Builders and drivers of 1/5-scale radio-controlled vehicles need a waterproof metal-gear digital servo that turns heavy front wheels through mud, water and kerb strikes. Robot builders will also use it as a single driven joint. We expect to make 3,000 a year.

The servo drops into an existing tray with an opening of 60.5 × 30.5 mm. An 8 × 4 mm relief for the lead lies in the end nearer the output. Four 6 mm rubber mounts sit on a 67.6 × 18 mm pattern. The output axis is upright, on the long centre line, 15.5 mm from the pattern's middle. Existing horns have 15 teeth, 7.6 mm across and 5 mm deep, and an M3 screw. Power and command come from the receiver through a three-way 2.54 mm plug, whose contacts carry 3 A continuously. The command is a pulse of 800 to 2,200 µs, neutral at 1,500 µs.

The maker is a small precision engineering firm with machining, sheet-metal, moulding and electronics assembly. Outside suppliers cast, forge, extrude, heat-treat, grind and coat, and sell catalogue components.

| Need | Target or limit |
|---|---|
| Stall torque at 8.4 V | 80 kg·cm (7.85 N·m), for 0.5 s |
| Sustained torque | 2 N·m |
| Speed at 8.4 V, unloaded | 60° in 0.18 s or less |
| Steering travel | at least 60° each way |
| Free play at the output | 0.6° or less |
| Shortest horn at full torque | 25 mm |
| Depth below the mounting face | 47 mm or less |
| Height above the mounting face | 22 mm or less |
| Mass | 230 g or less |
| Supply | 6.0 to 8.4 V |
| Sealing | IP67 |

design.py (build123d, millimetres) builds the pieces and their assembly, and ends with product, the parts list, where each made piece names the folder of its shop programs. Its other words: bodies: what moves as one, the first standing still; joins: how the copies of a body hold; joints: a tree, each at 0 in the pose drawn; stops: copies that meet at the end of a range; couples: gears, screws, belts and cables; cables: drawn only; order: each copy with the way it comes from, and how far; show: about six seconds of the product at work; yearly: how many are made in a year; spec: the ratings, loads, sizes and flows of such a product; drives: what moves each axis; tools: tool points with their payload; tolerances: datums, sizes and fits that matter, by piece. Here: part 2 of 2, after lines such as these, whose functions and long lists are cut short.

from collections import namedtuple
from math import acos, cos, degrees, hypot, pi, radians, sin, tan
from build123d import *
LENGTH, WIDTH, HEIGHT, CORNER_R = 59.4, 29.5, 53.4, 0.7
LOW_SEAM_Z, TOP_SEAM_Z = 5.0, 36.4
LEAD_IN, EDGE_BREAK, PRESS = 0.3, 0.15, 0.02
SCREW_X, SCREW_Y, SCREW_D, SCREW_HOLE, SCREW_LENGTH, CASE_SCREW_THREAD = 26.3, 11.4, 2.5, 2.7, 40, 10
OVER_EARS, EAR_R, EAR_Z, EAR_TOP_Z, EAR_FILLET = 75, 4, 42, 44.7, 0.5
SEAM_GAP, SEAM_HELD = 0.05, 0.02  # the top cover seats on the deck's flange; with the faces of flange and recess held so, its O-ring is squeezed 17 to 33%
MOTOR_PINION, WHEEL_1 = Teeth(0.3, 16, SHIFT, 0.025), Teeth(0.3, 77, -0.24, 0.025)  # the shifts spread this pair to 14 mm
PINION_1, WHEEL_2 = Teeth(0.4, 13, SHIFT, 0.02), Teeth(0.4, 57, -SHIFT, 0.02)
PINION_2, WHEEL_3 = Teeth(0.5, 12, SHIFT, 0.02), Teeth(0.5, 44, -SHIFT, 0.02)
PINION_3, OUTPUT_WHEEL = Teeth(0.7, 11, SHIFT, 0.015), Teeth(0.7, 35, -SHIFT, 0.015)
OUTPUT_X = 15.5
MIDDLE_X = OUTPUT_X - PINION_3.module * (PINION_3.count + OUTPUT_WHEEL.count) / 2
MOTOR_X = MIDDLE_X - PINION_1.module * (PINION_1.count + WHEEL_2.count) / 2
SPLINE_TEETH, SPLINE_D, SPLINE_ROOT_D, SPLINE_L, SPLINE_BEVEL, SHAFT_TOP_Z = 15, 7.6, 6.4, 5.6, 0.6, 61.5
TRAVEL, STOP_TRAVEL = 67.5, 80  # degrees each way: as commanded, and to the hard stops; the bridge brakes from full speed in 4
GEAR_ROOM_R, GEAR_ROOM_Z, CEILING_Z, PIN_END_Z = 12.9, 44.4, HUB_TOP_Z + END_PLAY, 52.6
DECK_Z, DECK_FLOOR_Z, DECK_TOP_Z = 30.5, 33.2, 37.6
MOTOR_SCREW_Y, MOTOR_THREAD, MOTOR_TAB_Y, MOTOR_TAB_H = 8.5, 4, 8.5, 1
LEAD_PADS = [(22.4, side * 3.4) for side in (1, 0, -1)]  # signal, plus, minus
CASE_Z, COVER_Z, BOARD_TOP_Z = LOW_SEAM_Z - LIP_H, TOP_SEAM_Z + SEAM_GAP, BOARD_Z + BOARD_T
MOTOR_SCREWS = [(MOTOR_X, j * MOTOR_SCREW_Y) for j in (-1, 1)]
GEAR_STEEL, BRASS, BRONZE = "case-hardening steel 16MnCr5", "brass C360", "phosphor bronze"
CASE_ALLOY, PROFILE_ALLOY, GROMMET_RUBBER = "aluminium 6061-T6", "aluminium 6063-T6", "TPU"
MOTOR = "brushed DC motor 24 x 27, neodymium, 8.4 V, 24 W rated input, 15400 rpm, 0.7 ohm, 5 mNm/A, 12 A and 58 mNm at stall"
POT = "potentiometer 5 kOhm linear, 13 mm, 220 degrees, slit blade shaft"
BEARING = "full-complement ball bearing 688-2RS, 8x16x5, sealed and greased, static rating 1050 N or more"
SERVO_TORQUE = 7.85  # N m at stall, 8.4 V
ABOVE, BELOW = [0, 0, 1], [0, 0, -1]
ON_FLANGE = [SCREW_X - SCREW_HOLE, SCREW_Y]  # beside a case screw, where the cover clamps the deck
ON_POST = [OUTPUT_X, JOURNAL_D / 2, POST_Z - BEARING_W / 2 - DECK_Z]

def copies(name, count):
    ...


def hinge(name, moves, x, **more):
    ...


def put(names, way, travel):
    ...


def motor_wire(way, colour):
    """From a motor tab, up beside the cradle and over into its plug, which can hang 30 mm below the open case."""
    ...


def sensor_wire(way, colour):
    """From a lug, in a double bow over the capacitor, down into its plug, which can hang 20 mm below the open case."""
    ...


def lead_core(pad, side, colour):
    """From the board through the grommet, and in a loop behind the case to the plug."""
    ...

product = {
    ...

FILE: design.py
    "pieces": {
        "Top cover": {"folder": "top_cover", "material": CASE_ALLOY, "finish": "black anodised aluminium"},
        "Middle case": {"folder": "middle_case", "material": PROFILE_ALLOY, "finish": "black anodised aluminium"},
        "Bottom cover": {"folder": "bottom_cover", "material": CASE_ALLOY, "finish": "black anodised aluminium"},
        "Gear deck": {"folder": "gear_deck", "material": CASE_ALLOY, "finish": "aluminium"},
        "Output gear": {"folder": "output_gear", "material": GEAR_STEEL, "finish": "nickel"},
        "Third pinion": {"folder": "third_pinion", "material": GEAR_STEEL, "finish": "blackened steel"},
        "Third wheel": {"folder": "third_wheel", "material": GEAR_STEEL, "finish": "blackened steel"},
        "Second pinion": {"folder": "second_pinion", "material": GEAR_STEEL, "finish": "blackened steel"},
        "Second wheel": {"folder": "second_wheel", "material": GEAR_STEEL, "finish": "blackened steel"},
        "First pinion": {"folder": "first_pinion", "material": GEAR_STEEL, "finish": "blackened steel"},
        "First wheel": {"folder": "first_wheel", "material": GEAR_STEEL, "finish": "blackened steel"},
        "Motor pinion": {"folder": "motor_pinion", "material": BRASS, "finish": "brass"},
        "Bush": {"folder": "bush", "material": BRONZE, "finish": "bronze"},
        "Control board": {"folder": "control_board", "material": "FR4", "finish": "green plastic"},
        "Thermal pad": {"folder": "thermal_pad", "material": "silicone", "finish": "light blue rubber"},  # soft ceramic-filled gap sheet
        "Grommet": {"folder": "grommet", "material": GROMMET_RUBBER, "finish": "black rubber"},
        "Motor": {"bought": MOTOR, "material": "steel", "finish": "zinc steel", "grams": 29,
                  "threads": [{"male": False, "d": SCREW_D, "pitch": 0.45, "from": [0, y, 0], "to": [0, y, -MOTOR_THREAD]} for _, y in MOTOR_SCREWS]},
        "Motor rotor": {"bought": MOTOR, "material": "steel", "finish": "steel", "grams": 14},
        "Potentiometer": {"bought": POT, "material": "PBT-GF30", "finish": "blue plastic", "grams": 2},
        "Potentiometer shaft": {"bought": POT, "material": "brass", "finish": "brass", "grams": 1.5},
        "Bearing inner ring": {"bought": BEARING, "material": "bearing steel 100Cr6", "finish": "steel", "grams": 1.1},
        "Bearing outer ring": {"bought": BEARING, "material": "bearing steel 100Cr6", "finish": "steel", "grams": 2.9},
        "Middle pin": {"bought": "hardened dowel pin ISO 8734 3x22", "material": "bearing steel 100Cr6", "finish": "steel"},
        "Side pin": {"bought": "hardened dowel pin ISO 8734 3x16", "material": "bearing steel 100Cr6", "finish": "steel"},
        "Stop pin": {"bought": "coiled spring pin ISO 8748 3x6", "material": "spring steel", "finish": "steel"},
        "Shim": {"bought": "shim washer DIN 988 3x6x0.2", "material": "spring steel", "finish": "steel"},
        "Shaft O-ring": {"bought": "ORING 8x1", "material": "rubber NBR", "finish": "black rubber"},
        "Case O-ring": {"bought": "O-ring NBR 51 x 0.6", "material": "rubber NBR", "finish": "black rubber"},
        "Screw O-ring": {"bought": "ORING 2.5x0.6", "material": "rubber NBR", "finish": "black rubber"},
        # All eight screws go in with medium thread-locking compound.
        "Case screw": {"bought": "button head screw M2.5x40 with hex socket", "material": "stainless steel 304", "finish": "blackened steel",
                       "threads": [{"male": True, "d": SCREW_D, "pitch": 0.45, "from": [0, 0, CASE_SCREW_THREAD - SCREW_LENGTH], "to": [0, 0, -SCREW_LENGTH]}]},
        "Motor screw": {"bought": "ISO7380 M2.5x6"},
        "Potentiometer screw": {"bought": "ISO7045 M2x4"},
        "Motor socket": {"bought": "XT30UPB-M board socket, 2-way, keyed, 15 A", "material": "PA6", "finish": "yellow plastic", "grams": 0.8},
        "Motor plug": {"bought": "XT30U-F cable plug, 2-way, keyed, 15 A", "material": "PA6", "finish": "yellow plastic", "grams": 0.9},
        "Sensor socket": {"bought": "JST ZH board socket B3B-ZR, 3-way, keyed", "material": "PA6", "finish": "white plastic", "grams": 0.1},
        "Sensor plug": {"bought": "JST ZH cable plug ZHR-3, 3-way, keyed", "material": "PA6", "finish": "white plastic", "grams": 0.1},
        "Plug": {"bought": "receiver lead with JR plug, 3-way 2.54 mm, DC supply 8.4 V and signal", "material": "PA6", "finish": "black plastic", "grams": 0.6},
    },
    "bodies": {
        "frame": ["Middle case-1"],
        "output": ["Output gear-1", "Stop pin-1", "Bearing outer ring-1", "Bearing inner ring-2", "Potentiometer shaft-1"],
        "gear 3": ["Third pinion-1", "Third wheel-1"],
        "gear 2": ["Second pinion-1", "Second wheel-1"],
        "gear 1": ["First pinion-1", "First wheel-1"],
        "rotor": ["Motor rotor-1", "Motor pinion-1"],
    },
    "joins": [
        ["Third wheel-1", "Third pinion-1", "press"], ["Second wheel-1", "Second pinion-1", "press"], ["First wheel-1", "First pinion-1", "press"],
        ["Motor pinion-1", "Motor rotor-1", "press"], ["Stop pin-1", "Output gear-1", "press"],
        ["Middle pin-1", "Gear deck-1", "press"], ["Side pin-1", "Gear deck-1", "press"], ["Bush-1", "Top cover-1", "press"], ["Bush-2", "Top cover-1", "press"],
        ["Bearing outer ring-1", "Output gear-1", "press"], ["Bearing outer ring-2", "Top cover-1", "press"],
        ["Motor socket-1", "Control board-1", "solder"], ["Sensor socket-1", "Control board-1", "solder"],
        ["Motor plug-1", "Motor socket-1", "press"], ["Sensor plug-1", "Sensor socket-1", "press"],
    ],
    "joints": [
        hinge("output", "output", OUTPUT_X, range=[-STOP_TRAVEL, STOP_TRAVEL]),
        hinge("gear 3", "gear 3", MIDDLE_X), hinge("gear 2", "gear 2", MOTOR_X), hinge("gear 1", "gear 1", MIDDLE_X), hinge("motor", "rotor", MOTOR_X),
    ],
    # The stops lie 12.5 degrees past the commanded travel and only keep the potentiometer on its track when the output is forced.
    # At stall torque the pin bears 870 N: 500 MPa in bending, and 140 MPa over the cup in which it lands.
    "stops": [{"joint": "output", "at": end, "between": ["Stop pin-1", "Top cover-1"]} for end in (-STOP_TRAVEL, STOP_TRAVEL)],
    "couples": [
        {"follows": "gear 3", "drive": "output", "ratio": -OUTPUT_WHEEL.count / PINION_3.count, "between": ["Third pinion-1", "Output gear-1"]},
        {"follows": "gear 2", "drive": "gear 3", "ratio": -WHEEL_3.count / PINION_2.count, "between": ["Second pinion-1", "Third wheel-1"]},
        {"follows": "gear 1", "drive": "gear 2", "ratio": -WHEEL_2.count / PINION_1.count, "between": ["First pinion-1", "Second wheel-1"]},
        {"follows": "motor", "drive": "gear 1", "ratio": -WHEEL_1.count / MOTOR_PINION.count, "between": ["Motor pinion-1", "First wheel-1"]},
    ],
    # At the board's limit of 10 A the motor gives 5 mNm/A x (10 - 0.4) = 48 mNm; greased, the train passes 0.7 to 0.77 of it:
    # 48 x 246 x 0.7 = 8.3 N m at least. With 0.06 ohm in lead, fuse, shunt and bridge, 8.4 V drives 11 A, so the limit is reached.
    # At 7.85 N m the last mesh bears 640 N, with 490 MPa at the roots. The middle pin stands still, with 45 MPa in its bush and in the deck.
    # Backlash at the output is about 0.48 degrees.
    "drives": [{"joint": "output", "by": ["Motor-1", "Motor rotor-1"], "rated": 2.6, "peak": SERVO_TORQUE, "speed": 375, "brake": False}],
    # 80 kg-cm holds 8 kg on a 10 cm arm. The arm is the user's, so the tool point lies on the spline
    "tools": [{"on": "Output gear-1", "at": [OUTPUT_X, 0, SHAFT_TOP_Z], "payload_kg": 8}],
    # Battery rail: 6.0 to 8.4 V, 0.4 A running and 10 A at most, from the receiver through the plug and the lead's red and brown
    #   cores (0.5 mm2) to J2 and J3; then fuse F1, the 470 uF capacitor, shunt R8 and the bridge.
    # 5 V rail: 10 mA from regulator U2, for controller U1, current amplifier U3, the thermistor and the potentiometer.
    # Motor: bridge Q1 to Q4 (over 15 A), through socket J4, the motor plug and the red and black motor wires.
    # Potentiometer: socket J5, the sensor plug and three wires; its wiper goes to U1's analogue input. R7 pulls a lost wiper to 0 V,
    #   at which U1 brakes the motor through Q3 and Q4.
    # Command: a pulse of 800 to 2200 us on the orange core, through J1 and R5 to U1's comparator.
    # Current: U3 reads the shunt, and a comparator in U1 ends each drive pulse at 10 A. U1 sums the square of the current and allows
    #   1 s at 10 A (12 K in the winding, 1.5 J in a contact); after that it holds the lead to the plug's 3 A and the motor to 3.2 A.
    # Heat: thermistor R9 lies between motor and bridge; above 70 C, U1 cuts the current to 1 A until it has cooled.
    # There is no brake, fan or stop button: the bridge is off without a pulse or without the supply.
    "cables": [
        *[lead_core(pad, side, colour) for pad, side, colour in zip(LEAD_PADS, (1, 0, -1), ("orange", "red", "brown"))],
        *[motor_wire(way, colour) for way, colour in enumerate(("black", "red"))],
        *[sensor_wire(way, colour) for way, colour in enumerate(("red", "white", "black"))],
    ],
    # Lubricant: 1.5 g of synthetic lithium-complex EP grease with MoS2, NLGI 2, for -40 to 150 C, on all teeth, in the gears' bores,
    # and on pins, shims, journal and post. The O-rings, their grooves and the grommet get silicone grease.
    "order": [
        # Motor and potentiometer come to the line with their wires and plugs on.
        {"group": "motor", "steps": [{"put": ["Motor-1", "Motor rotor-1"]}, put(["Motor pinion-1"], ABOVE, 6)]},
        {"group": "deck", "steps": [
            {"put": ["Gear deck-1"]}, put(["Middle pin-1", "Side pin-1"], ABOVE, 12),
            put(["@motor"], BELOW, 10), put(copies("Motor screw", 2), ABOVE, 25),
            put(["Potentiometer-1", "Potentiometer shaft-1"], BELOW, 45), put(copies("Potentiometer screw", 2), BELOW, 35)]},
        # Each pinion is turned under light pressure until its teeth drop in, then pressed home; retaining compound fills the flanks' play.
        # A 3.012 gauge pin must then drop through its bore; a tight one is honed.
        {"group": "gear 1", "steps": [{"put": ["First wheel-1"]}, put(["First pinion-1"], ABOVE, 5)]},
        {"group": "gear 2", "steps": [{"put": ["Second wheel-1"]}, put(["Second pinion-1"], ABOVE, 6)]},
        {"group": "gear 3", "steps": [{"put": ["Third wheel-1"]}, put(["Third pinion-1"], BELOW, 6)]},
        {"group": "output", "steps": [
            {"put": ["Output gear-1"]}, put(["Stop pin-1"], ABOVE, 22), put(["Bearing inner ring-1", "Bearing outer ring-1"], BELOW, 7)]},
        # A 3.02 sizing pin goes through both bushes once they are pressed in.
        {"group": "cover", "steps": [
            {"put": ["Top cover-1"]}, put(copies("Bush", 2), BELOW, 18), put(["Shaft O-ring-1"], BELOW, 20),
            put(["Bearing inner ring-2", "Bearing outer ring-2"], BELOW, 18)]},
        # Sockets and lead are soldered at the bench, their tails cropped to 0.5, and the board is varnished.
        {"group": "board", "steps": [
            {"put": ["Control board-1"]}, put(["Motor socket-1", "Sensor socket-1"], ABOVE, 5), put(["Grommet-1"], ABOVE, 5),
            put(["Motor plug-1", "Sensor plug-1"], ABOVE, 8)]},
        {"group": "tray", "steps": [{"put": ["Bottom cover-1"]}, put(["Thermal pad-1"], ABOVE, 6)]},
        {"put": ["Middle case-1"]},
        put(["@deck"], ABOVE, 40),  # with heat paste between the motor's can and its cradle
        # Pins, shims, bores and teeth are greased as each gear goes on.
        put(["Shim-3"], ABOVE, 20),
        put(["@gear 1"], ABOVE, 20),
        put(["Shim-2"], ABOVE, 16),
        put(["@gear 2"], ABOVE, 18),
        put(["Shim-1"], ABOVE, 16),
        put(["@output"], ABOVE, 18),
        put(["@gear 3"], ABOVE, 25),
        put(["Case O-ring-1"], ABOVE, 28),
        put(["@cover"], ABOVE, 28),
        put(["@board"], BELOW, 20),  # both plugs go in while it is held below the case; the grommet then slides into its notch
        put(["Case O-ring-2"], BELOW, 6),
        put(["@tray"], BELOW, 15),
        put(copies("Screw O-ring", 4), BELOW, 5),
        put(copies("Case screw", 4), BELOW, 45),
        put(["Plug-1"], [0, 1, 0], 10),
    ],
    "show": [
        {"move": {"output": 45}, "seconds": 1}, {"move": {"output": -45}, "seconds": 1.2}, {"move": {"output": TRAVEL}, "seconds": 1.4},
        {"move": {"output": -TRAVEL}, "seconds": 1.5}, {"move": {"output": 0}, "seconds": 0.9},
    ],
    # The flange's thickness and the recess's depth keep the seam open, so that the deck is clamped; the post carries the lower bearing.
    "tolerances": {
        "Gear deck": {
            "general": "ISO 2768-mK",
            "datums": [[*ON_FLANGE, TOP_SEAM_Z - DECK_Z], [MIDDLE_X, 0, 1], ON_POST],
            "features": [*[{"at": [*ON_FLANGE, z - DECK_Z], "place": SEAM_HELD} for z in (TOP_SEAM_Z, DECK_TOP_Z)], {"at": ON_POST, "size": "h7"}]},
        "Top cover": {
            "general": "ISO 2768-mK",
            "datums": [[*ON_FLANGE, DECK_TOP_Z - COVER_Z], *[[x, 0, CEILING_Z - COVER_Z + 1] for x in (OUTPUT_X, MOTOR_X)]],
            "features": [{"at": [0, WIDTH / 2 - 2 * EDGE_BREAK, 0], "place": SEAM_HELD}]},
    },
    "spec": {
        "grams": 186, "size": [OVER_EARS, None, SHAFT_TOP_Z], "volts": 8.4, "ip": 67, "mates": [["Output gear-1", "M3"]],
        "loads": [{"joint": "output", "newton_metres": SERVO_TORQUE}],
    },
}
